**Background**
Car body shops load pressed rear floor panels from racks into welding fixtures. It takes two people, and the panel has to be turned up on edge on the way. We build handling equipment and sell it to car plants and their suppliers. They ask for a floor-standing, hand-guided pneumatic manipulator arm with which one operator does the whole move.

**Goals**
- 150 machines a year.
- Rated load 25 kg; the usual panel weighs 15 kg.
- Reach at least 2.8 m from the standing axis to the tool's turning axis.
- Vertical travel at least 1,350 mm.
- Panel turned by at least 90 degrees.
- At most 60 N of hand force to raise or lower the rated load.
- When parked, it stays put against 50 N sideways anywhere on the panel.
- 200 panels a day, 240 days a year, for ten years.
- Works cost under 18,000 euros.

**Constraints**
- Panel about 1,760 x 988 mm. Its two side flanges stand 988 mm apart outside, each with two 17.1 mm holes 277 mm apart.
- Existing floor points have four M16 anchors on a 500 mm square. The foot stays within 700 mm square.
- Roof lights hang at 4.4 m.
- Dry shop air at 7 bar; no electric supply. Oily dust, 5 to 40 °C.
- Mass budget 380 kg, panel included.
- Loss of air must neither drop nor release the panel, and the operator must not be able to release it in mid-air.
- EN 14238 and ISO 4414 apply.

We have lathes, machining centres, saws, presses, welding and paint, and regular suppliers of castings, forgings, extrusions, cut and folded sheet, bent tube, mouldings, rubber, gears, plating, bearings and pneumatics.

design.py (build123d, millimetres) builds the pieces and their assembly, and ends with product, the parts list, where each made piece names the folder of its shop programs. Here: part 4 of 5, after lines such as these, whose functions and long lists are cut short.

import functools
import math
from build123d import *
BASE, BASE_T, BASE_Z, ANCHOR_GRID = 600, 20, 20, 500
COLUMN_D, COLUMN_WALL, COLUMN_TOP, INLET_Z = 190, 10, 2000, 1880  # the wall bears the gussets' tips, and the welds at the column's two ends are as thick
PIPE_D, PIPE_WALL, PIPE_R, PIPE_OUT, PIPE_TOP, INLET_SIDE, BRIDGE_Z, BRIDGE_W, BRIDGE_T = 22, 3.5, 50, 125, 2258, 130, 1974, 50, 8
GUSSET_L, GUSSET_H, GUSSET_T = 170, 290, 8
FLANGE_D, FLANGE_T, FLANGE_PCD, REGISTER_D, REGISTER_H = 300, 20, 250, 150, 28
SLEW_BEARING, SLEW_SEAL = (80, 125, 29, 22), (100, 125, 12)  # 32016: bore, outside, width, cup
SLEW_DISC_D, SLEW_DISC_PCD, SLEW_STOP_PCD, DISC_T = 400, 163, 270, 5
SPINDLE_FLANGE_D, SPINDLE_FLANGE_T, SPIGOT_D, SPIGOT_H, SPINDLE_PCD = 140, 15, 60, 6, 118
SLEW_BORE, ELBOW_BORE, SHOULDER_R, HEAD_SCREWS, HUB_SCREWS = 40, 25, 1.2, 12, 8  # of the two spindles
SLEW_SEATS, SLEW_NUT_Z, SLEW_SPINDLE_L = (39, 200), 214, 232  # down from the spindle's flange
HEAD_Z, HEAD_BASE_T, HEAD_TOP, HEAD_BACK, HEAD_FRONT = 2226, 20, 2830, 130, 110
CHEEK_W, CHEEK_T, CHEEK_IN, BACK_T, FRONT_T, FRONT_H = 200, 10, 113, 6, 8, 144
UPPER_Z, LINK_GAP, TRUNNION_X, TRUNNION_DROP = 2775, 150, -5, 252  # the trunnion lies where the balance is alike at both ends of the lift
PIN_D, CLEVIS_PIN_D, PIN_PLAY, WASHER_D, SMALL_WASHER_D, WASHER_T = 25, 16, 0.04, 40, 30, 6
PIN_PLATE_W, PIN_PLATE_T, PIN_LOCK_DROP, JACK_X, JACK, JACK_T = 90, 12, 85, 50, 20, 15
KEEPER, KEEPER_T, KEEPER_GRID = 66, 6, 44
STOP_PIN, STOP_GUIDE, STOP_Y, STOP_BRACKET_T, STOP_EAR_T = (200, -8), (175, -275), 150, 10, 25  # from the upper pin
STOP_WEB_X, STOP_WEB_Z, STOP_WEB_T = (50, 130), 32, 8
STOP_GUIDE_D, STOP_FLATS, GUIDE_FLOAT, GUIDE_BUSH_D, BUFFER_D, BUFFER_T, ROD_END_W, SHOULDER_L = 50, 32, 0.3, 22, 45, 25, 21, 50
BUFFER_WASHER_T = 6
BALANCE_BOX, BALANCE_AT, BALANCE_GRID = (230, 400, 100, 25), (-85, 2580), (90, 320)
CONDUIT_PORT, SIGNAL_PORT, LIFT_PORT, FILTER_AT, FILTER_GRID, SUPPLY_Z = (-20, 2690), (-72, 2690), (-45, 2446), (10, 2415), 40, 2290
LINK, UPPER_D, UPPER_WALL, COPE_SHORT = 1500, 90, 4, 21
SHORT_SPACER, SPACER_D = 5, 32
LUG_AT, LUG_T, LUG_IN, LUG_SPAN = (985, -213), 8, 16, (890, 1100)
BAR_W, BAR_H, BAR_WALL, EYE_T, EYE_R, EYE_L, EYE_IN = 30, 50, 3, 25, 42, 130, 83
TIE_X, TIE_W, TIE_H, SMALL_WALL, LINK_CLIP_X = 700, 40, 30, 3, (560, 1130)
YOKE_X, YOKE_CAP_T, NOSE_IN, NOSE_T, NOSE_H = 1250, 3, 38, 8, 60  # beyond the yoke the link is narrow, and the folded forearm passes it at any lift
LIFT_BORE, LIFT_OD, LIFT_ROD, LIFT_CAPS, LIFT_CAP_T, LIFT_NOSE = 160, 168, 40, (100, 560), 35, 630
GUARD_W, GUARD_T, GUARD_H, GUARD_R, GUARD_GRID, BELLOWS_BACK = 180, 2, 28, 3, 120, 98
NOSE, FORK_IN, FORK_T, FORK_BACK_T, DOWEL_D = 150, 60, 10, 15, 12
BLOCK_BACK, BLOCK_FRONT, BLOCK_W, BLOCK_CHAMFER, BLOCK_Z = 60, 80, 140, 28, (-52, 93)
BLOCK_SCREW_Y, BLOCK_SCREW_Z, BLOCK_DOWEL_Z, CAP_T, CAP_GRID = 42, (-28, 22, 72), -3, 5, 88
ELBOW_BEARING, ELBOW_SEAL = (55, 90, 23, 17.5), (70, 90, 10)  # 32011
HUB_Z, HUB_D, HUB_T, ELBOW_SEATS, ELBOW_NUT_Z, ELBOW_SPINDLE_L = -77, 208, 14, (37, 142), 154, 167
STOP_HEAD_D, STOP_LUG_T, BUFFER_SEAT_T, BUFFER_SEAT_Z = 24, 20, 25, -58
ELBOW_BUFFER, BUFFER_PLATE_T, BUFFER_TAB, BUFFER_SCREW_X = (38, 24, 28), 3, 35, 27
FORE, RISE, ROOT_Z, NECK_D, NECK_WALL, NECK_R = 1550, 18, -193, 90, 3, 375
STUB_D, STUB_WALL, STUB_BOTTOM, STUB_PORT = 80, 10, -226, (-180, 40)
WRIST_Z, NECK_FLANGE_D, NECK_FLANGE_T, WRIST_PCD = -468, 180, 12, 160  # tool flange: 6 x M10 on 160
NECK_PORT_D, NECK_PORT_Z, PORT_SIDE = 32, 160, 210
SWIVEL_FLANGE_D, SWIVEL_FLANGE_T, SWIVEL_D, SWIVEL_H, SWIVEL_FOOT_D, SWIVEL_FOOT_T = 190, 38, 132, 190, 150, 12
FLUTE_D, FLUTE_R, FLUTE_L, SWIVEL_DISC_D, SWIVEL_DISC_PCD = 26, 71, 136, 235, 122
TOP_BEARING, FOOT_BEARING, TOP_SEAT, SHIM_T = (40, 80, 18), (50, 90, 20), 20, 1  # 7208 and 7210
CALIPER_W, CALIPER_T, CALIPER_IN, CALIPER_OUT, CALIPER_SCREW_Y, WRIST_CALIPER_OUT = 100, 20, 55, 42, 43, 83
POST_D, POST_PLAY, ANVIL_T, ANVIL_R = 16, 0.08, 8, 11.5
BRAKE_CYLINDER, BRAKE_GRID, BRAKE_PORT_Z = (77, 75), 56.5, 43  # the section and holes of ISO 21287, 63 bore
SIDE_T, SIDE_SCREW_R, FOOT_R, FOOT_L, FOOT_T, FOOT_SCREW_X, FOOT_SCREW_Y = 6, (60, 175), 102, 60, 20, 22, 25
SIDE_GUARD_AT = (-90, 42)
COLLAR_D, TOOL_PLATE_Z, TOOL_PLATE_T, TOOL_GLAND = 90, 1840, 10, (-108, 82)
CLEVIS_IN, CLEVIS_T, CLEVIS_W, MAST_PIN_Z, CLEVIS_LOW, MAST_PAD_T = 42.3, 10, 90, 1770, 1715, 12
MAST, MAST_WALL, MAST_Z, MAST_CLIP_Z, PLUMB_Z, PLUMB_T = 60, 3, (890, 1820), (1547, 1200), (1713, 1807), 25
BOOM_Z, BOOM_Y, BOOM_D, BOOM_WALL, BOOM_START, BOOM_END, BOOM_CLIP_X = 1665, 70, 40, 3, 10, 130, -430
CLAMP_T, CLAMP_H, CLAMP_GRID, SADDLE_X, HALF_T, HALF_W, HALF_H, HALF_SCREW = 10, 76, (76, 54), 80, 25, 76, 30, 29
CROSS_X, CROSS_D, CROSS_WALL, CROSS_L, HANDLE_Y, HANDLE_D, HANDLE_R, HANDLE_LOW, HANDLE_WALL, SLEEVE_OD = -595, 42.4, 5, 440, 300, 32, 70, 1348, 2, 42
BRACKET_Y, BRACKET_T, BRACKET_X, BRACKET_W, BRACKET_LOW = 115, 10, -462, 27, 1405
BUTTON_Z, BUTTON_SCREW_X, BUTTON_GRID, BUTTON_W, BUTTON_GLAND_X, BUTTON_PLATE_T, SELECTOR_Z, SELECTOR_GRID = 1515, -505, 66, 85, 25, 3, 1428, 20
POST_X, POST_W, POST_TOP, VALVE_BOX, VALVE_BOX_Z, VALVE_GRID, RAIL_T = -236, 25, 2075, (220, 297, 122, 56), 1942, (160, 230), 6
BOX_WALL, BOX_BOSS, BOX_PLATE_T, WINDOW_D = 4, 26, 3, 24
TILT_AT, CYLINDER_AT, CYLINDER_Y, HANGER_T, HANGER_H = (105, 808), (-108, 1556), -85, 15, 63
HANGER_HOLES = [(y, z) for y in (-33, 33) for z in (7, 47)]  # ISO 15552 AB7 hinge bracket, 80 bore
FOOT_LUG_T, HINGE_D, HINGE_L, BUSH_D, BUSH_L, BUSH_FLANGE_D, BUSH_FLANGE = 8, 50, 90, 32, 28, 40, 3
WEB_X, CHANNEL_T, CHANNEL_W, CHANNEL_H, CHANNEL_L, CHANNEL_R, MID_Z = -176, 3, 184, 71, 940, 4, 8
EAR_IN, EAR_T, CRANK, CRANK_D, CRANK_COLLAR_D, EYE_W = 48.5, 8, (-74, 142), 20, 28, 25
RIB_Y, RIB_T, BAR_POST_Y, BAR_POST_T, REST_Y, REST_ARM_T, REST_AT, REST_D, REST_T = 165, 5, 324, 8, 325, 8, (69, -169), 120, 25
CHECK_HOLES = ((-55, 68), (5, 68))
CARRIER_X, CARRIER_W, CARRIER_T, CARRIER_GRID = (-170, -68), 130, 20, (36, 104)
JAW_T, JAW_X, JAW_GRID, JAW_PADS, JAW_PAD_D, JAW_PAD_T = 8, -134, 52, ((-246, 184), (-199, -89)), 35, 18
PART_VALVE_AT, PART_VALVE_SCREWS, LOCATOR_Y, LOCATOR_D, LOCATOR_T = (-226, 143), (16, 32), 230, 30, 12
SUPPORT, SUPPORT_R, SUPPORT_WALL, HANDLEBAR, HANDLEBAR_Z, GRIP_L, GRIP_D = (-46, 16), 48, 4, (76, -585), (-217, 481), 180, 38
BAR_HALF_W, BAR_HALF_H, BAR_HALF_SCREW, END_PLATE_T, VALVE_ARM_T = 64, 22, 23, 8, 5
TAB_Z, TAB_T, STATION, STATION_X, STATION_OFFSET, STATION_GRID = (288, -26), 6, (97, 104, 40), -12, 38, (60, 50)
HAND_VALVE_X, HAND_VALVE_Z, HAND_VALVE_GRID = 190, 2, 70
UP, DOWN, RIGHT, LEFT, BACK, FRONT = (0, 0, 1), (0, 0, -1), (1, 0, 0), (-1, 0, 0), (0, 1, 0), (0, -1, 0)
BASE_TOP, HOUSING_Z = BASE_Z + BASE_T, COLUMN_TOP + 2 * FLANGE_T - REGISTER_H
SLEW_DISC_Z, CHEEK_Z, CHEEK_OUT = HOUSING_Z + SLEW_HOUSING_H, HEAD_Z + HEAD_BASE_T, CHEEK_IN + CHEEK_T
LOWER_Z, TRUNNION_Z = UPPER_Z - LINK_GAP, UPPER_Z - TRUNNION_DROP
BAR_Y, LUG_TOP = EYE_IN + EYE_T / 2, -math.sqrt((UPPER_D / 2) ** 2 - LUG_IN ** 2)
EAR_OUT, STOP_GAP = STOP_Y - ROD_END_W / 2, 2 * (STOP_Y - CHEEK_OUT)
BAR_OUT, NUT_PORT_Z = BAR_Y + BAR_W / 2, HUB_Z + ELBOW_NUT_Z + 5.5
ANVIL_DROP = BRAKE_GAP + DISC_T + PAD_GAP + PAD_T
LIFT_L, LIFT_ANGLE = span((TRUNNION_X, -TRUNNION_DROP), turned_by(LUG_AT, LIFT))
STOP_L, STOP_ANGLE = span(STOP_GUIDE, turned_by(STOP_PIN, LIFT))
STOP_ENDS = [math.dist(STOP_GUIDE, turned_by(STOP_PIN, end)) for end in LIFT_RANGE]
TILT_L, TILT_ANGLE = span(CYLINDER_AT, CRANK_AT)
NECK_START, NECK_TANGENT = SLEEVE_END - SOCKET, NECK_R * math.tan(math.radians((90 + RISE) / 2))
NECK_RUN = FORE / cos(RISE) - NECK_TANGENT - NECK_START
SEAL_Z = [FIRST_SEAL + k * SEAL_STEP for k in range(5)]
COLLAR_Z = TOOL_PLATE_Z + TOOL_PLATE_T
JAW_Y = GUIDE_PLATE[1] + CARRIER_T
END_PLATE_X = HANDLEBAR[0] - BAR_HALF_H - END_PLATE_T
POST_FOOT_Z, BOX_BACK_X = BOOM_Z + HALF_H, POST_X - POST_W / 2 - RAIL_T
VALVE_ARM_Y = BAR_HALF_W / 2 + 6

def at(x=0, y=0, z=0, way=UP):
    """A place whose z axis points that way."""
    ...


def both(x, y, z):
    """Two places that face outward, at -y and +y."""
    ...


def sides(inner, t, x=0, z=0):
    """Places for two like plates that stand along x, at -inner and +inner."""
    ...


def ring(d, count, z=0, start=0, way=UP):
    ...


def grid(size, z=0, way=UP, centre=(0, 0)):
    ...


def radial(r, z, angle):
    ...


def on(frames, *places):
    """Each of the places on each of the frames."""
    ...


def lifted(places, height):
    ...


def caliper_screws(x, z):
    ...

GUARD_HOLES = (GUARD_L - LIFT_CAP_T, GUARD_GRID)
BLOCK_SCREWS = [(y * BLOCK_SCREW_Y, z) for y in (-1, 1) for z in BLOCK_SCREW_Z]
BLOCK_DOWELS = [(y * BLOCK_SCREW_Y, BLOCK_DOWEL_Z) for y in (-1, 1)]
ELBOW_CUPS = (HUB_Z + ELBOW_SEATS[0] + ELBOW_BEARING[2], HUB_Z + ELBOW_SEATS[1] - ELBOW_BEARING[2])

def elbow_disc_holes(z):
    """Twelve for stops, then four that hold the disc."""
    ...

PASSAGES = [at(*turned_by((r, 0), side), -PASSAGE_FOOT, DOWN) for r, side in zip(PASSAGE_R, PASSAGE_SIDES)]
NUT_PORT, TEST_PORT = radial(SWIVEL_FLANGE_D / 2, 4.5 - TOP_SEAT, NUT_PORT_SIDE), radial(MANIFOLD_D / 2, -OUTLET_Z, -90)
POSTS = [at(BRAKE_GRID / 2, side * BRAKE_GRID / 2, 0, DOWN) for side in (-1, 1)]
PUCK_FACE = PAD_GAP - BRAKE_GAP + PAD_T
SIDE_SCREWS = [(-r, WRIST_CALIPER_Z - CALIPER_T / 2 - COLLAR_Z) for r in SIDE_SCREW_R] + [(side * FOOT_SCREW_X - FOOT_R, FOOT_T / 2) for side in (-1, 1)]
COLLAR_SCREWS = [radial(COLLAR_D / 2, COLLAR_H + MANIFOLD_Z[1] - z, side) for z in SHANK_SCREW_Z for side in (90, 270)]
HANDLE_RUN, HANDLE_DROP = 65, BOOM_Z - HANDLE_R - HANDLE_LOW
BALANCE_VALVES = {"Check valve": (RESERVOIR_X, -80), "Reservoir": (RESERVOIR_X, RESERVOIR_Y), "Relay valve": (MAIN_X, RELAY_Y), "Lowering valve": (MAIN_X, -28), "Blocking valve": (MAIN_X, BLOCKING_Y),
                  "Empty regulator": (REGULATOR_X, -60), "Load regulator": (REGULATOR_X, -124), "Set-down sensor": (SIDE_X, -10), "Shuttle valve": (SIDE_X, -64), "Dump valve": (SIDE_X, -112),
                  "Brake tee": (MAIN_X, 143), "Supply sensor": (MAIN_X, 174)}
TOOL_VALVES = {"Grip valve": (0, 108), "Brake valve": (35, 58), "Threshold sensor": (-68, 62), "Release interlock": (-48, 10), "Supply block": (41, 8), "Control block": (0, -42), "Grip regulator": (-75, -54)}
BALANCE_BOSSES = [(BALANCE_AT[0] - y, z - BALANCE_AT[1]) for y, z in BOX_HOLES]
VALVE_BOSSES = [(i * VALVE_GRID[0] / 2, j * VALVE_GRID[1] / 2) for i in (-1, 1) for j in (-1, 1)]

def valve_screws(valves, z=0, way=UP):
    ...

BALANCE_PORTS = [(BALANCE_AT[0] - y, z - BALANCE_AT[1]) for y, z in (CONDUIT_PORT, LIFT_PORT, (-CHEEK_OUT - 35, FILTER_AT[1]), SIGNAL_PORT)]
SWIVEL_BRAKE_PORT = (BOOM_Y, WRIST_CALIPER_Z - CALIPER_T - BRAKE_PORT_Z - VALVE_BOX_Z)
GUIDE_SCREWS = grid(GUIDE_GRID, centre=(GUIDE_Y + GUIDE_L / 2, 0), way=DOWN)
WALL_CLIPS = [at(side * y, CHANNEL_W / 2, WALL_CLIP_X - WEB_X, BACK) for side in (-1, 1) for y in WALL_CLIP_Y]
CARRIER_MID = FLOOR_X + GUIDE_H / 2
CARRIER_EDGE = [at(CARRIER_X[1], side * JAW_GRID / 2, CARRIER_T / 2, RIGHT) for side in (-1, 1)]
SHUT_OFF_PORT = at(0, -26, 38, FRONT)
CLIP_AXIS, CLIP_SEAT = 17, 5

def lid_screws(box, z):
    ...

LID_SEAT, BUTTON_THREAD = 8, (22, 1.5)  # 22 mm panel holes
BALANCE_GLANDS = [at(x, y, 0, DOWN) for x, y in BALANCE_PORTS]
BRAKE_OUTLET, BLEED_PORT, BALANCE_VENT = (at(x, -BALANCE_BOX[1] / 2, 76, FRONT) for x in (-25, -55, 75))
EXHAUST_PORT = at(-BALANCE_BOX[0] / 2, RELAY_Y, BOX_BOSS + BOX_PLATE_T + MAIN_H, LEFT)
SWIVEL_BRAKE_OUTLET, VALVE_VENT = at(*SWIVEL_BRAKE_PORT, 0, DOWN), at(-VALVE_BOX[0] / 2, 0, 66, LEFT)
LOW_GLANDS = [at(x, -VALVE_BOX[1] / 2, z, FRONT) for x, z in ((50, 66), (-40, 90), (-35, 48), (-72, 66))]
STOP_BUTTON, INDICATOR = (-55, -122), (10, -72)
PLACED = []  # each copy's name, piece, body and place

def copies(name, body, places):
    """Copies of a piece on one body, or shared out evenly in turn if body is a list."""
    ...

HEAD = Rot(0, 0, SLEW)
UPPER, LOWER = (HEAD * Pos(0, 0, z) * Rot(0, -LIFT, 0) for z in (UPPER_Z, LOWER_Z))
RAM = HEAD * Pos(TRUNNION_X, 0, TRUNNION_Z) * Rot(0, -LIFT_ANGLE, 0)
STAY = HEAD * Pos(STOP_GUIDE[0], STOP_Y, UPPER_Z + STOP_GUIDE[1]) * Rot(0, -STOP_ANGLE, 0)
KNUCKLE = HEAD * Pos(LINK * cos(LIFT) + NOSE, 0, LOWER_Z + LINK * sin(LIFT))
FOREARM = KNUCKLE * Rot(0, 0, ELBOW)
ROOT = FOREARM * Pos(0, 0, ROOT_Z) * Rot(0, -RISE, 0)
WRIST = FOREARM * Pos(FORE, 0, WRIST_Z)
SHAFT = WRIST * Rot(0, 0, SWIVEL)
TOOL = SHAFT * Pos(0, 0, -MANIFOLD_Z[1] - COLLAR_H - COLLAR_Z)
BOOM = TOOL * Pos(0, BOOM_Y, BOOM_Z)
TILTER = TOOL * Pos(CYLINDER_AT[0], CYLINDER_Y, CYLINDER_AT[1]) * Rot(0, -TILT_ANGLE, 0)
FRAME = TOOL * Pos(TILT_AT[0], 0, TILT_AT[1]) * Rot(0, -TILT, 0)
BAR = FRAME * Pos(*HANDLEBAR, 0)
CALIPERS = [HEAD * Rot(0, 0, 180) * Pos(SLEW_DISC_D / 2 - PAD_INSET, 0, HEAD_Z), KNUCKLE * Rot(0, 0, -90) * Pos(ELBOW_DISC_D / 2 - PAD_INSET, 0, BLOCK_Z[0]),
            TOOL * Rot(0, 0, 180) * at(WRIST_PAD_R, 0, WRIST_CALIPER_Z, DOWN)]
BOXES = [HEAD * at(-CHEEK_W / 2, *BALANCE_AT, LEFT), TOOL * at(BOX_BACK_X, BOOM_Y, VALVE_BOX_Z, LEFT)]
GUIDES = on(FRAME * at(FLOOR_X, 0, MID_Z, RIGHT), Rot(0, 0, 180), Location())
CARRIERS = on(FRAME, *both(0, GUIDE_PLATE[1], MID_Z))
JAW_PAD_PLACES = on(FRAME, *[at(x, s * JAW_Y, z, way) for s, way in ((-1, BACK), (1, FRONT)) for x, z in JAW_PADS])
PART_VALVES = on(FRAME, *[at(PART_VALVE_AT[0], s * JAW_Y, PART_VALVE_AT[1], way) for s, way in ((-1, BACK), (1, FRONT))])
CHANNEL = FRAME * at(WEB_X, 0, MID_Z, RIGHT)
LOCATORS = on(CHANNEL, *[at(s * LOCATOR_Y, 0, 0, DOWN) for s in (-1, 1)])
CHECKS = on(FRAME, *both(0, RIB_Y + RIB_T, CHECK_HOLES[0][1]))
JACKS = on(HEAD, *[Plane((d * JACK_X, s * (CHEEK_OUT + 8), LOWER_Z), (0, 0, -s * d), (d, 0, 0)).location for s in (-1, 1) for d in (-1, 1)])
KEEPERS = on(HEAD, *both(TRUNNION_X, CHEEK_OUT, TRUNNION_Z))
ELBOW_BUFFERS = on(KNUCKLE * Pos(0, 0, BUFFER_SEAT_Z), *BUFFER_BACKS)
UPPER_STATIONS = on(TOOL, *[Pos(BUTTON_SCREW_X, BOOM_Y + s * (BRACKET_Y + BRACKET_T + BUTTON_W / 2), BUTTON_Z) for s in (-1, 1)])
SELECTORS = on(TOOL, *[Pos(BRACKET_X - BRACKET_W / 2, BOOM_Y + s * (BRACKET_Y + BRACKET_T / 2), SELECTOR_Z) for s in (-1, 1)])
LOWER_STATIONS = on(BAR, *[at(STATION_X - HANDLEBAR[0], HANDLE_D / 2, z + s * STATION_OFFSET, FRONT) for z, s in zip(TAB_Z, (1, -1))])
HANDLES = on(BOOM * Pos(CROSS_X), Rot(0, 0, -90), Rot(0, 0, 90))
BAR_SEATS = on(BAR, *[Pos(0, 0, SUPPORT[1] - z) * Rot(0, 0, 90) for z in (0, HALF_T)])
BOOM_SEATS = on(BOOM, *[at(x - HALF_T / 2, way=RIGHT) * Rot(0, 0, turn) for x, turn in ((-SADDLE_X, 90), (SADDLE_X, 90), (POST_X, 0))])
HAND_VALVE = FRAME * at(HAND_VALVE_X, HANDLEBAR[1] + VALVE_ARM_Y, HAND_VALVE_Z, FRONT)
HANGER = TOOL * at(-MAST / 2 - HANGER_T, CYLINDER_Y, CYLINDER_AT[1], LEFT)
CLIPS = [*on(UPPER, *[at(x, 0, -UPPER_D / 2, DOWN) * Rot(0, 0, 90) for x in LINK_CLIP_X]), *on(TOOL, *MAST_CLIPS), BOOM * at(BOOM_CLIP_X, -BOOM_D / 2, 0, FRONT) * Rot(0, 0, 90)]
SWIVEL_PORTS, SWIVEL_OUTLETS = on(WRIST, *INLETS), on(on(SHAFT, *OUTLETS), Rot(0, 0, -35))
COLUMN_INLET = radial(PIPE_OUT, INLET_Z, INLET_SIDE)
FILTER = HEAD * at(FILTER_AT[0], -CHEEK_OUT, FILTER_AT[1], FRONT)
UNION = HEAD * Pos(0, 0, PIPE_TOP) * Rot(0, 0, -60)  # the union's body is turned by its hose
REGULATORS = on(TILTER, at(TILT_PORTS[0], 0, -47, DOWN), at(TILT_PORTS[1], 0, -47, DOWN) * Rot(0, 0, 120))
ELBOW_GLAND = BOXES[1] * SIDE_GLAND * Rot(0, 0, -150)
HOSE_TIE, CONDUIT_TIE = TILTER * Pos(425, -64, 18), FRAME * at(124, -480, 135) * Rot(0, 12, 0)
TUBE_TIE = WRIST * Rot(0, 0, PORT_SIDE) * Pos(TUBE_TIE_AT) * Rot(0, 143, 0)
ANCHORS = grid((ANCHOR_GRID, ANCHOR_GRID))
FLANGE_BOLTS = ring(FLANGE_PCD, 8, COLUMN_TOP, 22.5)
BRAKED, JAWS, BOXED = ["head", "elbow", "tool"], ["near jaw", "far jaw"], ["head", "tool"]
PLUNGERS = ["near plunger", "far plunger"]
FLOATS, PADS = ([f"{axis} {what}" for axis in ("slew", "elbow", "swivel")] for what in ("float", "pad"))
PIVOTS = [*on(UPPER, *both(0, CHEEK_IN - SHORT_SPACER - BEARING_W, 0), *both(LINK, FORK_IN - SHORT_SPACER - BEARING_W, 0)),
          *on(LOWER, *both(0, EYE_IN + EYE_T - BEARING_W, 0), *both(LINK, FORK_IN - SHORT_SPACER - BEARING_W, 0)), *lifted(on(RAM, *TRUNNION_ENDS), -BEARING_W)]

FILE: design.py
PIN_ENDS = {"head": on(HEAD, *[p for z in (UPPER_Z, LOWER_Z) for p in both(0, CHEEK_OUT + PIN_PLATE_T, z)]),
            "upper link": on(UPPER, *both(LUG_AT[0], LUG_IN + LUG_T + SHORT_SPACER, LUG_AT[1])),
            "elbow": on(KNUCKLE, *both(-NOSE, FORK_IN + FORK_T, LINK_GAP), *both(-NOSE, FORK_IN + FORK_T, 0)),
            "tool": on(TOOL, at(CLEVIS_IN + CLEVIS_T, 0, MAST_PIN_Z, RIGHT), at(-CLEVIS_IN - CLEVIS_T, 0, MAST_PIN_Z, LEFT)),
            "frame": on(FRAME, *both(0, EAR_IN + EAR_T, 0))}
SMALL_ENDS = {"tilt barrel": on(TILTER, *both(0, 45, 0)), "frame": [FRAME * at(CRANK[0], CYLINDER_Y - EYE_W / 2 - 0.1, CRANK[1], FRONT)]}
GUIDE_END = STAY * at(0, CHEEK_IN - STOP_Y - GUIDE_FLOAT, 0, FRONT)
STOP_FACES = on(STAY, at(STOP_L - STOP_ENDS[0] + STOP_FLATS / 2, way=RIGHT), at(STOP_L - STOP_ENDS[1] - STOP_FLATS / 2, way=LEFT))  # where the guide is met, down and up
VALVE_DECK = Pos(0, 0, BOX_BOSS + BOX_PLATE_T)


def ends(table):
    return [body for body, places in table.items() for _ in places], [place for places in table.values() for place in places]


# ================================================================ words for the product
def each(name, *numbers):
    """The names of those copies of a piece, or of all."""
    return [f"{name}-{n}" for n in numbers] or [copy for copy, kind, _, _ in PLACED if kind == name]


def place_of(copy):
    return next(place for name, _, _, place in PLACED if name == copy)


def point(frame, x=0, y=0, z=0):
    return [round(v, 4) for v in (frame * Pos(x, y, z)).position]


def heading(frame, way=UP):
    return [round(v, 7) for v in (frame * Pos(way)).position - frame.position]


def joined(how, first, *others):
    """Each copy of the others with the first."""
    return [[copy, first if first[-1].isdigit() else first + "-1", how] for other in others for copy in (each(other) if isinstance(other, str) else other)]


def paired(how, these, those):
    return [[a, b, how] for a, b in zip(these, those)]


def put(what, travel=0, way=UP, frame=None):
    """Steps for copies that come along their own axis, or that way in a frame; those that come the same way share a step."""
    steps = {}
    for copy in [what] if what[0] == "@" else each(what) if isinstance(what, str) else what:
        steps.setdefault(tuple(round(v, 5) + 0 for v in heading(frame or place_of(copy), way)), []).append(copy)
    return [{"put": names, **({"from": list(way), "travel": travel} if travel else {})} for way, names in steps.items()]


def under(what, travel, outward):
    """Steps for copies that come in sideways, then along their own axis."""
    return [{"put": [copy], "path": [heading(place_of(copy), move) for move in ((0, 0, travel), (outward, 0, 0))]} for copy in what]


def singly(what, *how):
    return [step for copy in (each(what) if isinstance(what, str) else what) for step in put([copy], *how)]


def unit(fixed, moving, numbers, travel=0, way=UP):
    """The two parts of a bought unit go in together."""
    return [step for n in numbers for step in put(each(fixed, n) + each(moving, n), travel, way, place_of(f"{fixed}-{n}"))]


def group(name, *steps):
    return [{"group": name, "steps": sum(steps, [])}]


def hinge(name, fixed, moving, frame, way=FRONT, **more):
    return {"name": name, "type": "hinge", "on": fixed, "moves": moving, "at": point(frame), "axis": heading(frame, way), **more}


def slide(name, fixed, moving, frame, way=RIGHT, **more):
    return {**hinge(name, fixed, moving, frame, way, **more), "type": "slide"}


def leave(body, place, start, end):
    """A hose that runs straight along the place's z axis, from start to end."""
    return [[body, point(place, z=z), heading(place, UP if end > start else DOWN)] for z in (start, end)]


def via(body, frame, *points):
    return [[body, point(frame, *p), None] for p in points]


def hose(d, finish, *runs):
    stations = sum(runs, [])
    for before, here, after in zip(stations[:1] + stations, stations, stations[1:] + stations[-1:]):
        steps = [Vector(b[1]) - Vector(a[1]) for a, b in ((before, here), (here, after)) if a is not b]
        here[2] = here[2] or [round(v, 4) for v in sum((step / step.length ** 2 for step in steps), Vector()).normalized()]
    return {"d": d, "finish": finish, "through": stations}


if __name__ == "__main__":
    assembly = Compound(children=[
        *copies("Base plate", "column", Pos(0, 0, BASE_Z)),  # Base plate
        *copies("Column", "column", Pos(0, 0, BASE_TOP)),  # Column
        *copies("Pipe bridge", "column", Rot(0, 0, INLET_SIDE - 90) * Pos(0, 0, BRIDGE_Z)),  # Pipe bridge
        *copies("Standpipe", "column", Rot(0, 0, INLET_SIDE) * Pos(PIPE_OUT, 0, INLET_Z) * Rot(0, 180, 0)),  # Standpipe
        *copies("Gusset", "column", on(ring(COLUMN_D, 4, BASE_TOP, 45), at(0, GUSSET_T / 2, 0, FRONT))),  # Gusset
        *copies("Column flange", "column", [Pos(0, 0, COLUMN_TOP), Pos(0, 0, COLUMN_TOP + FLANGE_T)]),  # Column flange
        *copies("Anchor", "column", lifted(ANCHORS, 90)),  # Anchor
        *copies("Nut M16", "column", lifted(ANCHORS, BASE_Z - 14.8) + lifted(ANCHORS, BASE_TOP + 3) + on(FLANGE_BOLTS, at(way=DOWN))),  # Nut M16
        *copies("Washer M16", "column", lifted(ANCHORS, BASE_TOP)),  # Washer M16
        *copies("Flange bolt", "column", lifted(FLANGE_BOLTS, 2 * FLANGE_T)),  # Flange bolt
        *copies("Slew housing", "column", Pos(0, 0, HOUSING_Z)),  # Slew housing
        *copies("Slew cup", "column", [at(z=HEAD_Z - SLEW_SEATS[0] - SLEW_BEARING[2]), at(z=HEAD_Z - SLEW_SEATS[1] + SLEW_BEARING[2], way=DOWN)]),  # Slew cup
        *copies("Slew cone", "head", [at(z=HEAD_Z - SLEW_SEATS[0] - SLEW_BEARING[2]), at(z=HEAD_Z - SLEW_SEATS[1] + SLEW_BEARING[2], way=DOWN)]),  # Slew cone
        *copies("Slew seal", "column", [at(z=SLEW_DISC_Z - SLEW_SEAL[2]), at(z=HOUSING_Z + SLEW_SEAL[2], way=DOWN)]),  # Slew seal
        *copies("Slew disc", "column", Pos(0, 0, SLEW_DISC_Z)),  # Slew disc
        *copies("Disc screw", ["column", "forearm"], ring(SLEW_DISC_PCD, 6, SLEW_DISC_Z + DISC_T) + on(WRIST, *ring(SWIVEL_DISC_PCD, 6, -SWIVEL_H - DISC_T, 30, DOWN))),  # Disc screw
        *copies("Slew spindle", "head", HEAD * Pos(0, 0, HEAD_Z)),  # Slew spindle
        *copies("Slew spacer", "head", at(z=HEAD_Z - SLEW_SEATS[1], way=DOWN)),  # Slew spacer
        *copies("Slew locknut", "head", at(z=HEAD_Z - SLEW_NUT_Z, way=DOWN)),  # Slew locknut
        *copies("Union stem", "column", UNION),  # Union stem
        *copies("Union body", "head", UNION),  # Union body
        *copies("Shut-off valve", "column", COLUMN_INLET),  # Shut-off valve
        *copies("Hose fitting", "column", COLUMN_INLET * SHUT_OFF_PORT),  # Hose fitting

        *copies("Head base", "head", HEAD * Pos(0, 0, HEAD_Z)),  # Head base
        *copies("Head screw", "head", on(HEAD, *ring(SPINDLE_PCD, HEAD_SCREWS, CHEEK_Z))),  # Head screw
        *copies("Head cheek", "head", HEAD * at(0, CHEEK_OUT, CHEEK_Z, FRONT)),  # Head cheek
        *copies("Filter cheek", "head", HEAD * at(0, -CHEEK_IN, CHEEK_Z, FRONT)),  # Filter cheek
        *copies("Head back", "head", HEAD * at(-CHEEK_W / 2, 0, CHEEK_Z, RIGHT)),  # Head back
        *copies("Head front", "head", HEAD * at(CHEEK_W / 2 - FRONT_T - 6, 0, CHEEK_Z, RIGHT)),  # Head front
        *copies("Jack block", "head", JACKS),  # Jack block
        *copies("Jack screw", "head", lifted(JACKS[1::2], PIN_PLATE_W / 2 + 35 - JACK_X)),  # Jack screw
        *copies("Jack set screw", "head", lifted(JACKS[::2], PIN_PLATE_W / 2 + 20 - JACK_X)),  # Jack set screw
        *copies("Stop bracket", "head", HEAD * at(0, CHEEK_OUT + STOP_GAP + STOP_BRACKET_T, UPPER_Z + STOP_GUIDE[1], FRONT)),  # Stop bracket
        *copies("Stop web", "head", on(HEAD, *[Pos(0, CHEEK_OUT, UPPER_Z + STOP_GUIDE[1] + z) for z in (-STOP_WEB_Z - STOP_WEB_T, STOP_WEB_Z)])),  # Stop web
        *copies("Pin plate", "head", on(HEAD, *sides(CHEEK_OUT, PIN_PLATE_T, 0, UPPER_Z))),  # Pin plate
        *copies("Washer M10", "head", on(HEAD, *both(0, CHEEK_OUT + PIN_PLATE_T, UPPER_Z - PIN_LOCK_DROP))),  # Washer M10
        *copies("Safety washer", "head", on(HEAD, *both(0, CHEEK_OUT + PIN_PLATE_T + 2, UPPER_Z - PIN_LOCK_DROP))),  # Safety washer
        *copies("Plate lock screw", "head", on(HEAD, *both(0, CHEEK_OUT + PIN_PLATE_T + 3, UPPER_Z - PIN_LOCK_DROP))),  # Plate lock screw
        *copies("Head pin", "head", on(HEAD, *[at(0, -CHEEK_OUT - PIN_PLATE_T, z, BACK) for z in (UPPER_Z, LOWER_Z)])),  # Head pin
        *copies("Trunnion pin", "head", HEAD * at(TRUNNION_X, -CHEEK_OUT, TRUNNION_Z, BACK)),  # Trunnion pin
        *copies("Keeper", "head", KEEPERS),  # Keeper
        *copies("Keeper screw", "head", on(KEEPERS, *grid((KEEPER_GRID, KEEPER_GRID), KEEPER_T))),  # Keeper screw
        *copies("Short spacer", ["head", "head", "elbow", "upper link", "elbow"], on(HEAD, *both(0, CHEEK_IN - SHORT_SPACER, UPPER_Z), *both(0, CHEEK_IN - SHORT_SPACER, LOWER_Z))
                + on(KNUCKLE, *both(-NOSE, FORK_IN - SHORT_SPACER, LINK_GAP)) + on(UPPER, *both(LUG_AT[0], LUG_IN + LUG_T, LUG_AT[1])) + on(KNUCKLE, *both(-NOSE, FORK_IN - SHORT_SPACER, 0))),  # Short spacer
        *copies("Short spacer", "head", on(HEAD, *both(TRUNNION_X, CHEEK_IN - SHORT_SPACER, TRUNNION_Z))),  # Short spacer
        *copies("Pin washer", *ends({**PIN_ENDS, "stop guide": [GUIDE_END]})),  # Pin washer
        *copies("Pin screw", ends(PIN_ENDS)[0], lifted(ends(PIN_ENDS)[1], WASHER_T)),  # Pin screw
        *copies("Small washer", *ends(SMALL_ENDS)),  # Small washer
        *copies("Pin screw", ends(SMALL_ENDS)[0], lifted(ends(SMALL_ENDS)[1], WASHER_T)),  # Pin screw
        *copies("Pin screw", "head", lifted(KEEPERS, KEEPER_T)),  # Pin screw

        *copies("Upper tube", "upper link", UPPER),  # Upper tube
        *copies("Head boss", "upper link", UPPER * at(way=FRONT)),  # Head boss
        *copies("Elbow boss", "upper link", UPPER * at(LINK, way=FRONT)),  # Elbow boss
        *copies("Nose boss", "lower link", LOWER * at(LINK, way=FRONT)),  # Nose boss
        *copies("Cylinder lug", "upper link", on(UPPER, *sides(LUG_IN, LUG_T))),  # Cylinder lug
        *copies("Lug pin", "upper link", UPPER * at(LUG_AT[0], -LUG_IN - LUG_T - SHORT_SPACER, LUG_AT[1], BACK)),  # Lug pin
        *copies("Stop ear", "upper link", UPPER * at(STOP_PIN[0] - STOP_EAR_T / 2, way=RIGHT)),  # Stop ear
        *copies("Shoulder screw", "upper link", UPPER * at(STOP_PIN[0], EAR_OUT + ROD_END_W, STOP_PIN[1], BACK)),  # Shoulder screw
        *copies("Lower bar", "lower link", on(LOWER, *[at(EYE_L, s * BAR_Y, 0, RIGHT) for s in (-1, 1)])),  # Lower bar
        *copies("Link eye", "lower link", on(LOWER, *both(0, EYE_IN, 0))),  # Link eye
        *copies("Link tie", "lower link", LOWER * at(TIE_X, BAR_W / 2 - BAR_Y, 0, BACK)),  # Link tie
        *copies("Link yoke", "lower link", LOWER * at(YOKE_X, -BAR_OUT - YOKE_CAP_T, 0, BACK)),  # Link yoke
        *copies("Yoke cap", "lower link", on(LOWER, *both(YOKE_X, BAR_OUT + YOKE_CAP_T, 0))),  # Yoke cap
        *copies("Link nose", "lower link", on(LOWER, *sides(NOSE_IN, NOSE_T, LINK))),  # Link nose
        *copies("Pivot outer ring", ["upper link", "upper link", "lower link", "lower link", "lift barrel"], PIVOTS),  # Pivot outer ring
        *copies("Pivot inner ring", ["head", "elbow", "head", "elbow", "head"], PIVOTS),  # Pivot inner ring
        *copies("Lift barrel", "lift barrel", RAM),  # Lift barrel
        *copies("Lift rod", "lift rod", RAM * Pos(LIFT_L)),  # Lift rod
        *copies("Lift eye", "lift rod", RAM * Pos(LIFT_L)),  # Lift eye
        *copies("Bellows", "lift barrel", RAM * at(LIFT_NOSE - 20, way=RIGHT)),  # Bellows
        *copies("Cylinder guard", "lift barrel", RAM * Pos(sum(LIFT_CAPS) / 2, 0, -LIFT_OD / 2 - 4 - GUARD_T)),  # Cylinder guard
        *copies("Guard screw", "lift barrel", on(RAM, *grid(GUARD_HOLES, -LIFT_OD / 2 - 4 - GUARD_T, DOWN, (sum(LIFT_CAPS) / 2, 0)))),  # Guard screw
        *copies("Stop guide", "stop guide", STAY * at(0, CHEEK_OUT - STOP_Y + GUIDE_FLOAT, 0, BACK) * Rot(0, 0, 90)),  # Stop guide
        *copies("Guide bush", "stop guide", STAY * at(0.5 - STOP_FLATS / 2, way=RIGHT)),  # Guide bush
        *copies("Guide screw", "stop guide", lifted(GUIDE_END, WASHER_T)),  # Guide screw
        *copies("Rod end", "stop rod", STAY * Pos(STOP_L)),  # Rod end
        *copies("Stop rod", "stop rod", STAY * at(STOP_L - 38, way=RIGHT)),  # Stop rod
        *copies("Stop buffer", "stop rod", STOP_FACES),  # Stop buffer
        *copies("Buffer washer", "stop rod", lifted(STOP_FACES, BUFFER_T)),  # Buffer washer
        *copies("Stop nut", "stop rod", on(lifted(STOP_FACES, BUFFER_T + BUFFER_WASHER_T), Pos(0, 0, 0), Pos(0, 0, 14.8)) + [STAY * at(STOP_L - 64, way=LEFT)]),  # Stop nut

        *copies("Elbow cheek", "elbow", on(KNUCKLE, *sides(FORK_IN, FORK_T))),  # Elbow cheek
        *copies("Elbow back", "elbow", KNUCKLE * at(-BLOCK_BACK - FORK_BACK_T, way=RIGHT)),  # Elbow back
        *copies("Stop lug", "elbow", KNUCKLE * at(0, STOP_LUG_T / 2, 0, FRONT)),  # Stop lug
        *copies("Buffer seat", "elbow", KNUCKLE * Pos(0, 0, BUFFER_SEAT_Z)),  # Buffer seat
        *copies("Elbow buffer", "elbow", ELBOW_BUFFERS),  # Elbow buffer
        *copies("Buffer screw", "elbow", on(ELBOW_BUFFERS, Pos(BUFFER_SCREW_X, 0, BUFFER_PLATE_T))),  # Buffer screw
        *copies("Elbow pin", "elbow", on(KNUCKLE, *[at(-NOSE, -FORK_IN - FORK_T, z, BACK) for z in (LINK_GAP, 0)])),  # Elbow pin
        *copies("Elbow block", "elbow", KNUCKLE),  # Elbow block
        *copies("Block dowel", "elbow", on(KNUCKLE, *[at(-BLOCK_BACK - FORK_BACK_T, y, z, RIGHT) for y, z in BLOCK_DOWELS])),  # Block dowel
        *copies("Block screw", "elbow", on(KNUCKLE, *[at(-BLOCK_BACK - FORK_BACK_T, y, z, LEFT) for y, z in BLOCK_SCREWS])),  # Block screw
        *copies("Elbow cup", "elbow", on(KNUCKLE, at(z=ELBOW_CUPS[0], way=DOWN), at(z=ELBOW_CUPS[1]))),  # Elbow cup
        *copies("Elbow cone", "forearm", on(KNUCKLE, at(z=ELBOW_CUPS[0], way=DOWN), at(z=ELBOW_CUPS[1]))),  # Elbow cone
        *copies("Elbow seal", "elbow", on(KNUCKLE, at(z=BLOCK_Z[0] + ELBOW_SEAL[2], way=DOWN), at(z=HUB_Z + ELBOW_NUT_Z - ELBOW_SEAL[2]))),  # Elbow seal
        *copies("Elbow cap", "elbow", KNUCKLE * Pos(0, 0, BLOCK_Z[1])),  # Elbow cap
        *copies("Cap screw", "elbow", on(KNUCKLE, *grid((CAP_GRID, CAP_GRID), BLOCK_Z[1] + CAP_T))),  # Cap screw
        *copies("Elbow spindle", "forearm", FOREARM * at(z=HUB_Z, way=DOWN)),  # Elbow spindle
        *copies("Spindle screw", "forearm", on(FOREARM, *ring(SPINDLE_PCD, HUB_SCREWS, HUB_Z + SPINDLE_FLANGE_T))),  # Spindle screw
        *copies("Elbow spacer", "forearm", FOREARM * Pos(0, 0, HUB_Z + ELBOW_SEATS[1])),  # Elbow spacer
        *copies("Elbow locknut", "forearm", FOREARM * Pos(0, 0, HUB_Z + ELBOW_NUT_Z)),  # Elbow locknut
        *copies("Elbow disc", "forearm", FOREARM * Pos(0, 0, HUB_Z)),  # Elbow disc
        *copies("Hub screw", "forearm", on(FOREARM, *elbow_disc_holes(HUB_Z + DISC_T)[12:])),  # Hub screw
        *copies("Elbow stop", "forearm", FOREARM * elbow_disc_holes(HUB_Z + DISC_T)[0]),  # Elbow stop
        *copies("Hub", "forearm", FOREARM * Pos(0, 0, HUB_Z - HUB_T)),  # Hub
        *copies("Stub", "forearm", FOREARM * Pos(0, 0, STUB_BOTTOM)),  # Stub
        *copies("Stub plug", "forearm", FOREARM * at(z=STUB_BOTTOM, way=DOWN)),  # Stub plug
        *copies("Root cone", "forearm", ROOT * Rot(0, 90, 0)),  # Root cone
        *copies("Root sleeve", "forearm", ROOT * Rot(0, 90, 0)),  # Root sleeve
        *copies("Gooseneck", "forearm", ROOT * Pos(NECK_START)),  # Gooseneck
        *copies("Grommet", "forearm", WRIST * radial(0, NECK_PORT_Z, PORT_SIDE)),  # Grommet
        *copies("Tube tie", "forearm", TUBE_TIE),  # Tube tie
        *copies("Neck flange", "forearm", WRIST),  # Neck flange

        *copies("Swivel housing", "forearm", WRIST),  # Swivel housing
        *copies("Wrist screw", "forearm", on(WRIST, *ring(WRIST_PCD, 6, -SWIVEL_FLANGE_T, 0, DOWN))),  # Wrist screw
        *copies("Swivel disc", "forearm", WRIST * at(z=-SWIVEL_H, way=DOWN)),  # Swivel disc
        *copies("Top outer ring", "forearm", WRIST * Pos(0, 0, -TOP_SEAT - TOP_BEARING[2])),  # Top outer ring
        *copies("Top inner ring", "tool", WRIST * Pos(0, 0, -TOP_SEAT - TOP_BEARING[2])),  # Top inner ring
        *copies("Foot outer ring", "forearm", WRIST * Pos(0, 0, -SWIVEL_H)),  # Foot outer ring
        *copies("Foot inner ring", "tool", WRIST * Pos(0, 0, -SWIVEL_H)),  # Foot inner ring
        *copies("Swivel shaft", "tool", SHAFT),  # Swivel shaft
        *copies("Swivel seal", "tool", on(SHAFT, *[Pos(0, 0, -z) for z in SEAL_Z])),  # Swivel seal
        *copies("Swivel locknut", "tool", SHAFT * Pos(0, 0, -TOP_SEAT)),  # Swivel locknut
        *copies("Rail plug", "tool", SHAFT * PASSAGES[0]),  # Rail plug
        *copies("Passage plug", "tool", on(SHAFT, *PASSAGES[1:])),  # Passage plug
        *copies("Plug screw", ["elbow", "forearm", "tool"], [KNUCKLE * at(BLOCK_FRONT, 0, NUT_PORT_Z, RIGHT), WRIST * NUT_PORT * Pos(0, 0, -0.5), SHAFT * TEST_PORT * Pos(0, 0, -0.5)]),  # Plug screw
        *copies("Swivel shim", "tool", SHAFT * at(z=-TOP_SEAT - TOP_BEARING[2], way=DOWN)),  # Swivel shim
        *copies("Supply fitting", "forearm", SWIVEL_PORTS[0]),  # Supply fitting
        *copies("Supply elbow", "tool", SWIVEL_OUTLETS[0]),  # Supply elbow
        *copies("Port elbow", "tool", SWIVEL_OUTLETS[1]),  # Port elbow
        *copies("Port fitting", ["forearm"] * 3 + ["tool"] * 2, SWIVEL_PORTS[1:] + SWIVEL_OUTLETS[2:]),  # Port fitting

        *copies("Caliper body", BRAKED[:2], CALIPERS[:2]),  # Caliper body
        *copies("Wrist caliper body", "tool", CALIPERS[2]),  # Wrist caliper body
        *copies("Caliper bolt", BRAKED[:2], on(CALIPERS[:2], *caliper_screws(CALIPER_OUT, CALIPER_T / 2))),  # Caliper bolt
        *copies("Brake barrel", FLOATS, lifted(CALIPERS, CALIPER_T)),  # Brake barrel
        *copies("Brake piston", PADS, lifted(CALIPERS, CALIPER_T)),  # Brake piston
        *copies("Brake puck", PADS, CALIPERS),  # Brake puck
        *copies("Caliper post", FLOATS, on(lifted(CALIPERS, CALIPER_T), *POSTS)),  # Caliper post
        *copies("Return spring", BRAKED, on(CALIPERS, *POSTS)),  # Return spring
        *copies("Caliper anvil", FLOATS, on(CALIPERS, at(z=-ANVIL_DROP, way=DOWN))),  # Caliper anvil
        *copies("Brake pad", FLOATS + PADS, lifted(CALIPERS, -ANVIL_DROP) + on(CALIPERS, at(z=PUCK_FACE, way=DOWN))),  # Brake pad
        *copies("Anvil screw", FLOATS, on(lifted(CALIPERS, -ANVIL_DROP - ANVIL_T), *POSTS)),  # Anvil screw
        *copies("Caliper side", "tool", on(TOOL, *sides(CALIPER_W / 2, SIDE_T, 0, COLLAR_Z))),  # Caliper side
        *copies("Caliper foot", "tool", TOOL * Pos(-FOOT_R, 0, COLLAR_Z)),  # Caliper foot
        *copies("Side screw", "tool", on(TOOL, *[p for x, z in (*SIDE_SCREWS, SIDE_GUARD_AT) for p in both(x, CALIPER_W / 2 + SIDE_T, COLLAR_Z + z)])),  # Side screw
        *copies("Foot screw", "tool", on(TOOL, *[at(-FOOT_R, s * FOOT_SCREW_Y, TOOL_PLATE_Z, DOWN) for s in (-1, 1)])),  # Foot screw

        *copies("Tool collar", "tool", TOOL * Pos(0, 0, COLLAR_Z)),  # Tool collar
        *copies("Collar screw", "tool", on(TOOL * Pos(0, 0, COLLAR_Z), *COLLAR_SCREWS)),  # Collar screw
        *copies("Tool plate", "tool", TOOL * Pos(0, 0, TOOL_PLATE_Z)),  # Tool plate
        *copies("Tool clevis", "tool", on(TOOL, at(CLEVIS_IN, 0, MAST_PIN_Z, RIGHT), at(-CLEVIS_IN, 0, MAST_PIN_Z, LEFT))),  # Tool clevis
        *copies("Mast", "tool", TOOL * Pos(0, 0, MAST_Z[0])),  # Mast
        *copies("Mast pad", "tool", on(TOOL, at(MAST / 2, 0, MAST_PIN_Z, RIGHT), at(-MAST / 2, 0, MAST_PIN_Z, LEFT))),  # Mast pad
        *copies("Mast pin", "tool", TOOL * at(-CLEVIS_IN - CLEVIS_T, 0, MAST_PIN_Z, RIGHT)),  # Mast pin
        *copies("Plumb block", "tool", on(TOOL, *sides(MAST / 2, PLUMB_T))),  # Plumb block

        *copies("Plumb bolt", "tool", on(TOOL, *[at(0, s * (MAST + PLUMB_T) / 2, TOOL_PLATE_Z - 6.4) for s in (-1, 1)])),  # Plumb bolt
        *copies("Plumb nut", "tool", on(TOOL, *[at(0, s * (MAST + PLUMB_T) / 2, PLUMB_Z[1]) for s in (-1, 1)])),  # Plumb nut
        *copies("Hanger plate", "tool", TOOL * at(-MAST / 2 - HANGER_T, 0, CYLINDER_AT[1], RIGHT)),  # Hanger plate
        *copies("Hinge bracket", "tool", HANGER),  # Hinge bracket
        *copies("Hanger screw", "tool", on(HANGER, *[at(y, z, 12) for y, z in HANGER_HOLES])),  # Hanger screw
        *copies("Foot lug", "tool", on(TOOL, *sides(MAST / 2, FOOT_LUG_T))),  # Foot lug
        *copies("Hinge boss", "tool", FRAME * at(way=FRONT)),  # Hinge boss
        *copies("Hinge bush", "tool", on(FRAME, *both(0, HINGE_L / 2, 0))),  # Hinge bush
        *copies("Tilt barrel", "tilt barrel", TILTER),  # Tilt barrel
        *copies("Tilt rod", "tilt rod", TILTER * Pos(TILT_L)),  # Tilt rod
        *copies("Cylinder pin", "tilt barrel", TILTER * at(0, 45, 0, FRONT)),  # Cylinder pin
        *copies("Flow regulator", "tilt barrel", REGULATORS),  # Flow regulator
        *copies("Hose tie", "tilt barrel", HOSE_TIE),  # Hose tie

        *copies("Mast clamp", "tool", TOOL * at(0, -MAST / 2, BOOM_Z, FRONT)),  # Mast clamp
        *copies("Boom saddle", "tool", TOOL * at(0, MAST / 2, BOOM_Z, BACK)),  # Boom saddle
        *copies("Clamp screw", "tool", on(TOOL * at(0, -MAST / 2, BOOM_Z, FRONT), *grid(CLAMP_GRID, CLAMP_T))),  # Clamp screw
        *copies("Boom seat", "tool", BOOM_SEATS),  # Boom seat
        *copies("Boom cap", "tool", on(BOOM_SEATS, Rot(0, 0, 180))),  # Boom cap
        *copies("Saddle screw", "tool", on(BOOM_SEATS, *[at(s * HALF_SCREW, HALF_H + CLAMP_T, HALF_T / 2, BACK) for s in (-1, 1)])),  # Saddle screw
        *copies("Boom screw", "tool", on(BOOM_SEATS, *[at(s * HALF_SCREW, -HALF_H, HALF_T / 2, FRONT) for s in (-1, 1)])),  # Boom screw
        *copies("Boom", "tool", BOOM * Pos(CROSS_X)),  # Boom
        *copies("Boom plug", "tool", BOOM * at(BOOM_END, way=RIGHT)),  # Boom plug
        *copies("Cross tube", "tool", BOOM * at(CROSS_X, way=FRONT)),  # Cross tube
        *copies("Handle", "tool", on(HANDLES, Pos(HANDLE_Y - HANDLE_R - HANDLE_RUN))),  # Handle
        *copies("Handle sleeve", "tool", on(HANDLES, Pos(HANDLE_Y - HANDLE_R - 7))),  # Handle sleeve
        *copies("Button bracket", "tool", on(BOOM, *sides(BRACKET_Y, BRACKET_T, CROSS_X))),  # Button bracket
        *copies("Upper station", "tool", UPPER_STATIONS),  # Upper station
        *copies("Push button", "tool", on(UPPER_STATIONS, at(-66, 0, -8, LEFT))),  # Push button
        *copies("Station screw", "tool", on(TOOL, *[at(BRACKET_X, BOOM_Y + s * BRACKET_Y, BUTTON_Z + j * BUTTON_GRID / 2, way) for s, way in ((-1, BACK), (1, FRONT)) for j in (-1, 1)])),  # Station screw
        *copies("Button plate", "tool", [UPPER_STATIONS[0] * at(0, -BUTTON_W / 2, 0, FRONT), UPPER_STATIONS[1] * at(0, BUTTON_W / 2, 0, BACK)]),  # Button plate
        *copies("Cover screw", "tool", [UPPER_STATIONS[k] * both(0, BUTTON_W / 2 + BUTTON_PLATE_T, j * BUTTON_GRID / 2)[k] for k in (0, 1) for j in (-1, 1)]),  # Cover screw
        *copies("Selector", "tool", SELECTORS),  # Selector
        *copies("Selector screw", "tool", on(SELECTORS, *[at(BRACKET_W, 0, s * SELECTOR_GRID / 2, RIGHT) for s in (-1, 1)])),  # Selector screw
        *copies("Post foot", "tool", TOOL * Pos(POST_X, BOOM_Y, POST_FOOT_Z)),  # Post foot
        *copies("Box post", "tool", TOOL * Pos(POST_X, BOOM_Y, POST_FOOT_Z + CLAMP_T)),  # Box post
        *copies("Box rail", "tool", on(BOXES[1], *[at(0, s * VALVE_GRID[1] / 2, -RAIL_T) for s in (-1, 1)])),  # Box rail

        *copies("Balance box", "head", BOXES[0]),  # Balance box
        *copies("Valve box", "tool", BOXES[1]),  # Valve box
        *copies("Balance plate", "head", lifted(BOXES[0], BOX_BOSS)),  # Balance plate
        *copies("Valve plate", "tool", lifted(BOXES[1], BOX_BOSS)),  # Valve plate
        *copies("Plate grommet", ["head"] * 4 + ["tool"], on(BOXES[0] * VALVE_DECK, *[Pos(*p) for p in BALANCE_PORTS]) + [BOXES[1] * VALVE_DECK * Pos(*SWIVEL_BRAKE_PORT)]),  # Plate grommet
        *copies("Box screw", BOXED, on(BOXES[0] * VALVE_DECK, *[Pos(*b) for b in BALANCE_BOSSES]) + on(BOXES[1] * VALVE_DECK, *[Pos(*b) for b in VALVE_BOSSES])),  # Box screw
        *copies("Check valve", "head", BOXES[0] * VALVE_DECK * Pos(*BALANCE_VALVES["Check valve"])),  # Check valve
        *copies("Empty regulator", "head", BOXES[0] * VALVE_DECK * Pos(*BALANCE_VALVES["Empty regulator"])),  # Empty regulator
        *copies("Load regulator", "head", BOXES[0] * VALVE_DECK * Pos(*BALANCE_VALVES["Load regulator"])),  # Load regulator
        *copies("Shuttle valve", "head", BOXES[0] * VALVE_DECK * Pos(*BALANCE_VALVES["Shuttle valve"])),  # Shuttle valve
        *copies("Relay valve", "head", BOXES[0] * VALVE_DECK * Pos(*BALANCE_VALVES["Relay valve"])),  # Relay valve
        *copies("Lowering valve", "head", BOXES[0] * VALVE_DECK * Pos(*BALANCE_VALVES["Lowering valve"])),  # Lowering valve
        *copies("Blocking valve", "head", BOXES[0] * VALVE_DECK * Pos(*BALANCE_VALVES["Blocking valve"])),  # Blocking valve
        *copies("Set-down sensor", "head", BOXES[0] * VALVE_DECK * Pos(*BALANCE_VALVES["Set-down sensor"])),  # Set-down sensor
        *copies("Supply sensor", "head", BOXES[0] * VALVE_DECK * Pos(*BALANCE_VALVES["Supply sensor"])),  # Supply sensor
        *copies("Dump valve", "head", BOXES[0] * VALVE_DECK * Pos(*BALANCE_VALVES["Dump valve"])),  # Dump valve
        *copies("Brake tee", "head", BOXES[0] * VALVE_DECK * Pos(*BALANCE_VALVES["Brake tee"])),  # Brake tee
        *copies("Reservoir", "head", BOXES[0] * VALVE_DECK * Pos(*BALANCE_VALVES["Reservoir"])),  # Reservoir
        *copies("Supply block", "tool", BOXES[1] * VALVE_DECK * Pos(*TOOL_VALVES["Supply block"])),  # Supply block
        *copies("Control block", "tool", BOXES[1] * VALVE_DECK * Pos(*TOOL_VALVES["Control block"])),  # Control block
        *copies("Grip regulator", "tool", BOXES[1] * VALVE_DECK * Pos(*TOOL_VALVES["Grip regulator"])),  # Grip regulator
        *copies("Grip valve", "tool", BOXES[1] * VALVE_DECK * Pos(*TOOL_VALVES["Grip valve"])),  # Grip valve
        *copies("Brake valve", "tool", BOXES[1] * VALVE_DECK * Pos(*TOOL_VALVES["Brake valve"])),  # Brake valve
        *copies("Threshold sensor", "tool", BOXES[1] * VALVE_DECK * Pos(*TOOL_VALVES["Threshold sensor"])),  # Threshold sensor
        *copies("Release interlock", "tool", BOXES[1] * VALVE_DECK * Pos(*TOOL_VALVES["Release interlock"])),  # Release interlock
        *copies("Valve screw", "head", on(BOXES[0], *valve_screws(BALANCE_VALVES, BOX_BOSS, DOWN))),  # Valve screw
        *copies("Valve screw", "tool", on(BOXES[1], *valve_screws(TOOL_VALVES, BOX_BOSS, DOWN))),  # Valve screw
        *copies("Balance lid", "head", lifted(BOXES[0], BALANCE_BOX[2])),  # Balance lid
        *copies("Valve lid", "tool", lifted(BOXES[1], VALVE_BOX[2])),  # Valve lid
        *copies("Lid screw", BOXED, [place * screw for place, box in zip(BOXES, (BALANCE_BOX, VALVE_BOX)) for screw in lid_screws(box, box[2] + LID_SEAT)]),  # Lid screw
        *copies("Stop button", "tool", BOXES[1] * Pos(*STOP_BUTTON, sum(VALVE_BOX[2:]))),  # Stop button
        *copies("Grip indicator", "tool", BOXES[1] * Pos(*INDICATOR, sum(VALVE_BOX[2:]))),  # Grip indicator
        *copies("Hose bulkhead", "head", on(BOXES[0], *BALANCE_GLANDS[1:3])),  # Hose bulkhead
        *copies("Tube bulkhead", ["head", "head", "tool"], [*on(BOXES[0], BRAKE_OUTLET, BALANCE_GLANDS[3]), BOXES[1] * SWIVEL_BRAKE_OUTLET]),  # Tube bulkhead
        *copies("Silencer", "head", BOXES[0] * EXHAUST_PORT),  # Silencer
        *copies("Bleed valve", "head", BOXES[0] * BLEED_PORT),  # Bleed valve
        *copies("Breather", BOXED, [BOXES[0] * BALANCE_VENT, BOXES[1] * VALVE_VENT]),  # Breather
        *copies("Filter regulator", "head", FILTER),  # Filter regulator
        *copies("Filter screw", "head", on(FILTER, *[at(s * FILTER_GRID / 2, 0, -CHEEK_T, DOWN) for s in (-1, 1)])),  # Filter screw
        *copies("Gland", ["head", "elbow"], [BOXES[0] * BALANCE_GLANDS[0], KNUCKLE * Pos(0, 0, BLOCK_Z[1] + CAP_T)]),  # Gland
        *copies("Gland", "tool", [TOOL * at(*TOOL_GLAND, TOOL_PLATE_Z, DOWN), *on(BOXES[1], *LOW_GLANDS[2:])]),  # Gland
        *copies("Handle gland", "tool", on(BOXES[1], *LOW_GLANDS[:2]) + on(UPPER_STATIONS, Pos(BUTTON_GLAND_X, 0, 44))),  # Handle gland
        *copies("Elbow gland", "tool", ELBOW_GLAND),  # Elbow gland
        *copies("Conduit clip", ["upper link", "tool"], CLIPS[:4]),  # Conduit clip
        *copies("Boom clip", "tool", CLIPS[4]),  # Boom clip
        *copies("Clip screw", ["upper link"] * 2 + ["tool"] * 3, lifted(CLIPS, CLIP_SEAT)),  # Clip screw

        *copies("Frame channel", "frame", CHANNEL),  # Frame channel
        *copies("Locator", "frame", LOCATORS),  # Locator
        *copies("Locator screw", "frame", on(LOCATORS, at(z=-CHANNEL_T, way=DOWN))),  # Locator screw
        *copies("Tube clip", "frame", on(CHANNEL, *WALL_CLIPS)),  # Tube clip
        *copies("Tube clip screw", "frame", lifted(on(CHANNEL, *WALL_CLIPS), 1)),  # Tube clip screw
        *copies("Frame ear", "frame", on(FRAME, *sides(EAR_IN, EAR_T))),  # Frame ear
        *copies("Crank pin", "frame", FRAME * at(CRANK[0], -EAR_IN - EAR_T, CRANK[1], FRONT)),  # Crank pin
        *copies("Tilt pin", "frame", FRAME * at(0, -EAR_IN - EAR_T, 0, BACK)),  # Tilt pin
        *copies("Frame rib", "frame", on(FRAME, *sides(RIB_Y, RIB_T))),  # Frame rib
        *copies("Bar post", "frame", FRAME * at(0, -BAR_POST_Y, 0, FRONT)),  # Bar post
        *copies("Rest arm", "frame", FRAME * at(0, REST_Y + REST_ARM_T, 0, FRONT)),  # Rest arm
        *copies("Rest pad", "frame", FRAME * at(REST_AT[0], REST_Y + REST_ARM_T, REST_AT[1], BACK)),  # Rest pad
        *copies("Wide washer", "frame", FRAME * at(REST_AT[0], REST_Y + REST_ARM_T + REST_T, REST_AT[1], BACK)),  # Wide washer
        *copies("Rest screw", "frame", FRAME * at(REST_AT[0], REST_Y + REST_ARM_T + REST_T + 2, REST_AT[1], BACK)),  # Rest screw
        *copies("Grip check", "frame", CHECKS[0]),  # Grip check
        *copies("Far grip check", "frame", CHECKS[1]),  # Far grip check
        *copies("Conduit tie", "frame", CONDUIT_TIE),  # Conduit tie
        *copies("Check screw", "frame", on(FRAME, *[at(x, s * RIB_Y, z, way) for s, way in ((-1, BACK), (1, FRONT)) for x, z in CHECK_HOLES])),  # Check screw
        *copies("Support tube", "frame", FRAME * at(SUPPORT[0], 10 - RIB_Y, SUPPORT[1], LEFT)),  # Support tube
        *copies("End plate", "frame", FRAME * at(END_PLATE_X, HANDLEBAR[1], SUPPORT[1], RIGHT)),  # End plate
        *copies("Bar seat", "frame", BAR_SEATS),  # Bar seat
        *copies("Bar cap", "frame", on(BAR_SEATS, Rot(0, 0, 180))),  # Bar cap
        *copies("Seat screw", "frame", on(BAR_SEATS, *[at(s * BAR_HALF_SCREW, BAR_HALF_H + END_PLATE_T, HALF_T / 2, BACK) for s in (-1, 1)])),  # Seat screw
        *copies("Bar screw", "frame", on(BAR_SEATS, *[at(s * BAR_HALF_SCREW, -BAR_HALF_H, HALF_T / 2, FRONT) for s in (-1, 1)])),  # Bar screw
        *copies("Handlebar", "frame", BAR * Pos(0, 0, HANDLEBAR_Z[0])),  # Handlebar
        *copies("Grip", "frame", on(BAR, at(z=HANDLEBAR_Z[0]), at(z=HANDLEBAR_Z[1], way=DOWN))),  # Grip
        *copies("Station tab", "frame", on(BAR, at(0, HANDLE_D / 2 + TAB_T, TAB_Z[0], FRONT), at(0, HANDLE_D / 2, TAB_Z[1], BACK))),  # Station tab
        *copies("Lower station", "frame", LOWER_STATIONS),  # Lower station
        *copies("Guarded button", "frame", on(LOWER_STATIONS, Pos(-6, 0, STATION[2]))),  # Guarded button
        *copies("Tab screw", "frame", on(LOWER_STATIONS, *grid(STATION_GRID, -TAB_T, DOWN))),  # Tab screw
        *copies("Valve arm", "frame", FRAME * at(0, HANDLEBAR[1] + VALVE_ARM_Y + VALVE_ARM_T, 0, FRONT)),  # Valve arm
        *copies("Hand valve", "frame", HAND_VALVE),  # Hand valve
        *copies("Valve screw", "frame", on(HAND_VALVE, *[at(s * HAND_VALVE_GRID / 2, 0, -VALVE_ARM_T, DOWN) for s in (-1, 1)])),  # Valve screw
        *copies("Jaw barrel", "frame", GUIDES),  # Jaw barrel
        *copies("Barrel screw", "frame", on(lifted(GUIDES, -CHANNEL_T), *GUIDE_SCREWS)),  # Barrel screw
        *copies("Jaw slide", JAWS, GUIDES),  # Jaw slide
        *copies("Jaw carrier", JAWS, CARRIERS),  # Jaw carrier
        *copies("Carrier screw", JAWS, on(CARRIERS, *grid(CARRIER_GRID, CARRIER_T, centre=(CARRIER_MID, 0)))),  # Carrier screw
        *copies("Jaw", JAWS, on(FRAME, *sides(JAW_Y, JAW_T))),  # Jaw
        *copies("Wide washer", JAWS, on(CARRIERS, *grid((JAW_GRID, JAW_GRID), CARRIER_T + JAW_T, centre=(JAW_X, 0)))),  # Wide washer
        *copies("Jaw screw", JAWS, on(CARRIERS, *grid((JAW_GRID, JAW_GRID), CARRIER_T + JAW_T + 2, centre=(JAW_X, 0)), at(JAW_X, 0, CARRIER_T + JAW_T))),  # Jaw screw
        *copies("Jaw pad", JAWS, JAW_PAD_PLACES),  # Jaw pad
        *copies("Jaw peg", JAWS, JAW_PAD_PLACES),  # Jaw peg
        *copies("Part valve", JAWS, PART_VALVES),  # Part valve
        *copies("Part plunger", PLUNGERS, PART_VALVES),  # Part plunger
        *copies("Part valve screw", JAWS, on(PART_VALVES, *[Pos(x, 0, 12) for x in PART_VALVE_SCREWS])),  # Part valve screw
        *copies("Plug screw", JAWS, on(CARRIERS, *CARRIER_EDGE)),  # Plug screw
        *copies("Floor panel", "frame", TOOL),  # Floor panel
    ])

    def brake_steps(n, body):
        pair, anvil, puck = (2 * n - 1, 2 * n), f"anvil {n}", f"puck {n}"
        return [*put([body]), *unit("Brake barrel", "Brake piston", [n], 40), *group(puck, put(each("Brake puck", n)), put(each("Brake pad", n + 3), 20)), *put("@" + puck, 40, DOWN, CALIPERS[n - 1]),
                *put(each("Caliper post", *pair), 55), *put(each("Return spring", *pair), 35),
                *group(anvil, put(each("Caliper anvil", n)), put(each("Brake pad", n), 20)), *put("@" + anvil, 30, DOWN, CALIPERS[n - 1]), *put(each("Anvil screw", *pair), 80)]

    def jaw_steps(n):
        pair = (2 * n - 1, 2 * n)
        return [*put(each("Jaw", n)), *put(each("Jaw peg", *pair), 20), *put(each("Jaw pad", *pair), 50), *unit("Part valve", "Part plunger", [n], 20), *put(each("Part valve screw", *pair), 30)]

    def pin_ends(*numbers):
        return put(each("Pin washer", *numbers), 20) + put(each("Pin screw", *numbers), 35)

    def deck_steps(plate, valves, screws, *grommets):
        return [*put(plate), *put(each("Plate grommet", *grommets), 15), *put([name + "-1" for name in valves], 20), *put(each("Valve screw", *screws), 20)]

    BRAKES, CALIPER_BODIES, DISCS = ("slew brake", "elbow brake", "swivel brake"), each("Caliper body") + each("Wrist caliper body"), ("Slew disc-1", "Elbow disc-1", "Swivel disc-1")
    BRAKE_PORTS = on(CALIPERS, at(BRAKE_CYLINDER[0] / 2, 0, CALIPER_T + BRAKE_PORT_Z, RIGHT))
    GLANDS, HANDLE_GLANDS = ([place_of(copy) for copy in each(name)] for name in ("Gland", "Handle gland"))
    CLIP_WAYS = on(CLIPS, at(z=CLIP_AXIS, way=BACK))
    NECK_BEND, AIR_INLET = ROOT * Pos(NECK_START + NECK_RUN, 0, -NECK_R), COLUMN_INLET * SHUT_OFF_PORT
    HOSE, RED, BLUE = "#1b1b1d rubber", "#d0405a plastic", "#4fa8d8 plastic"
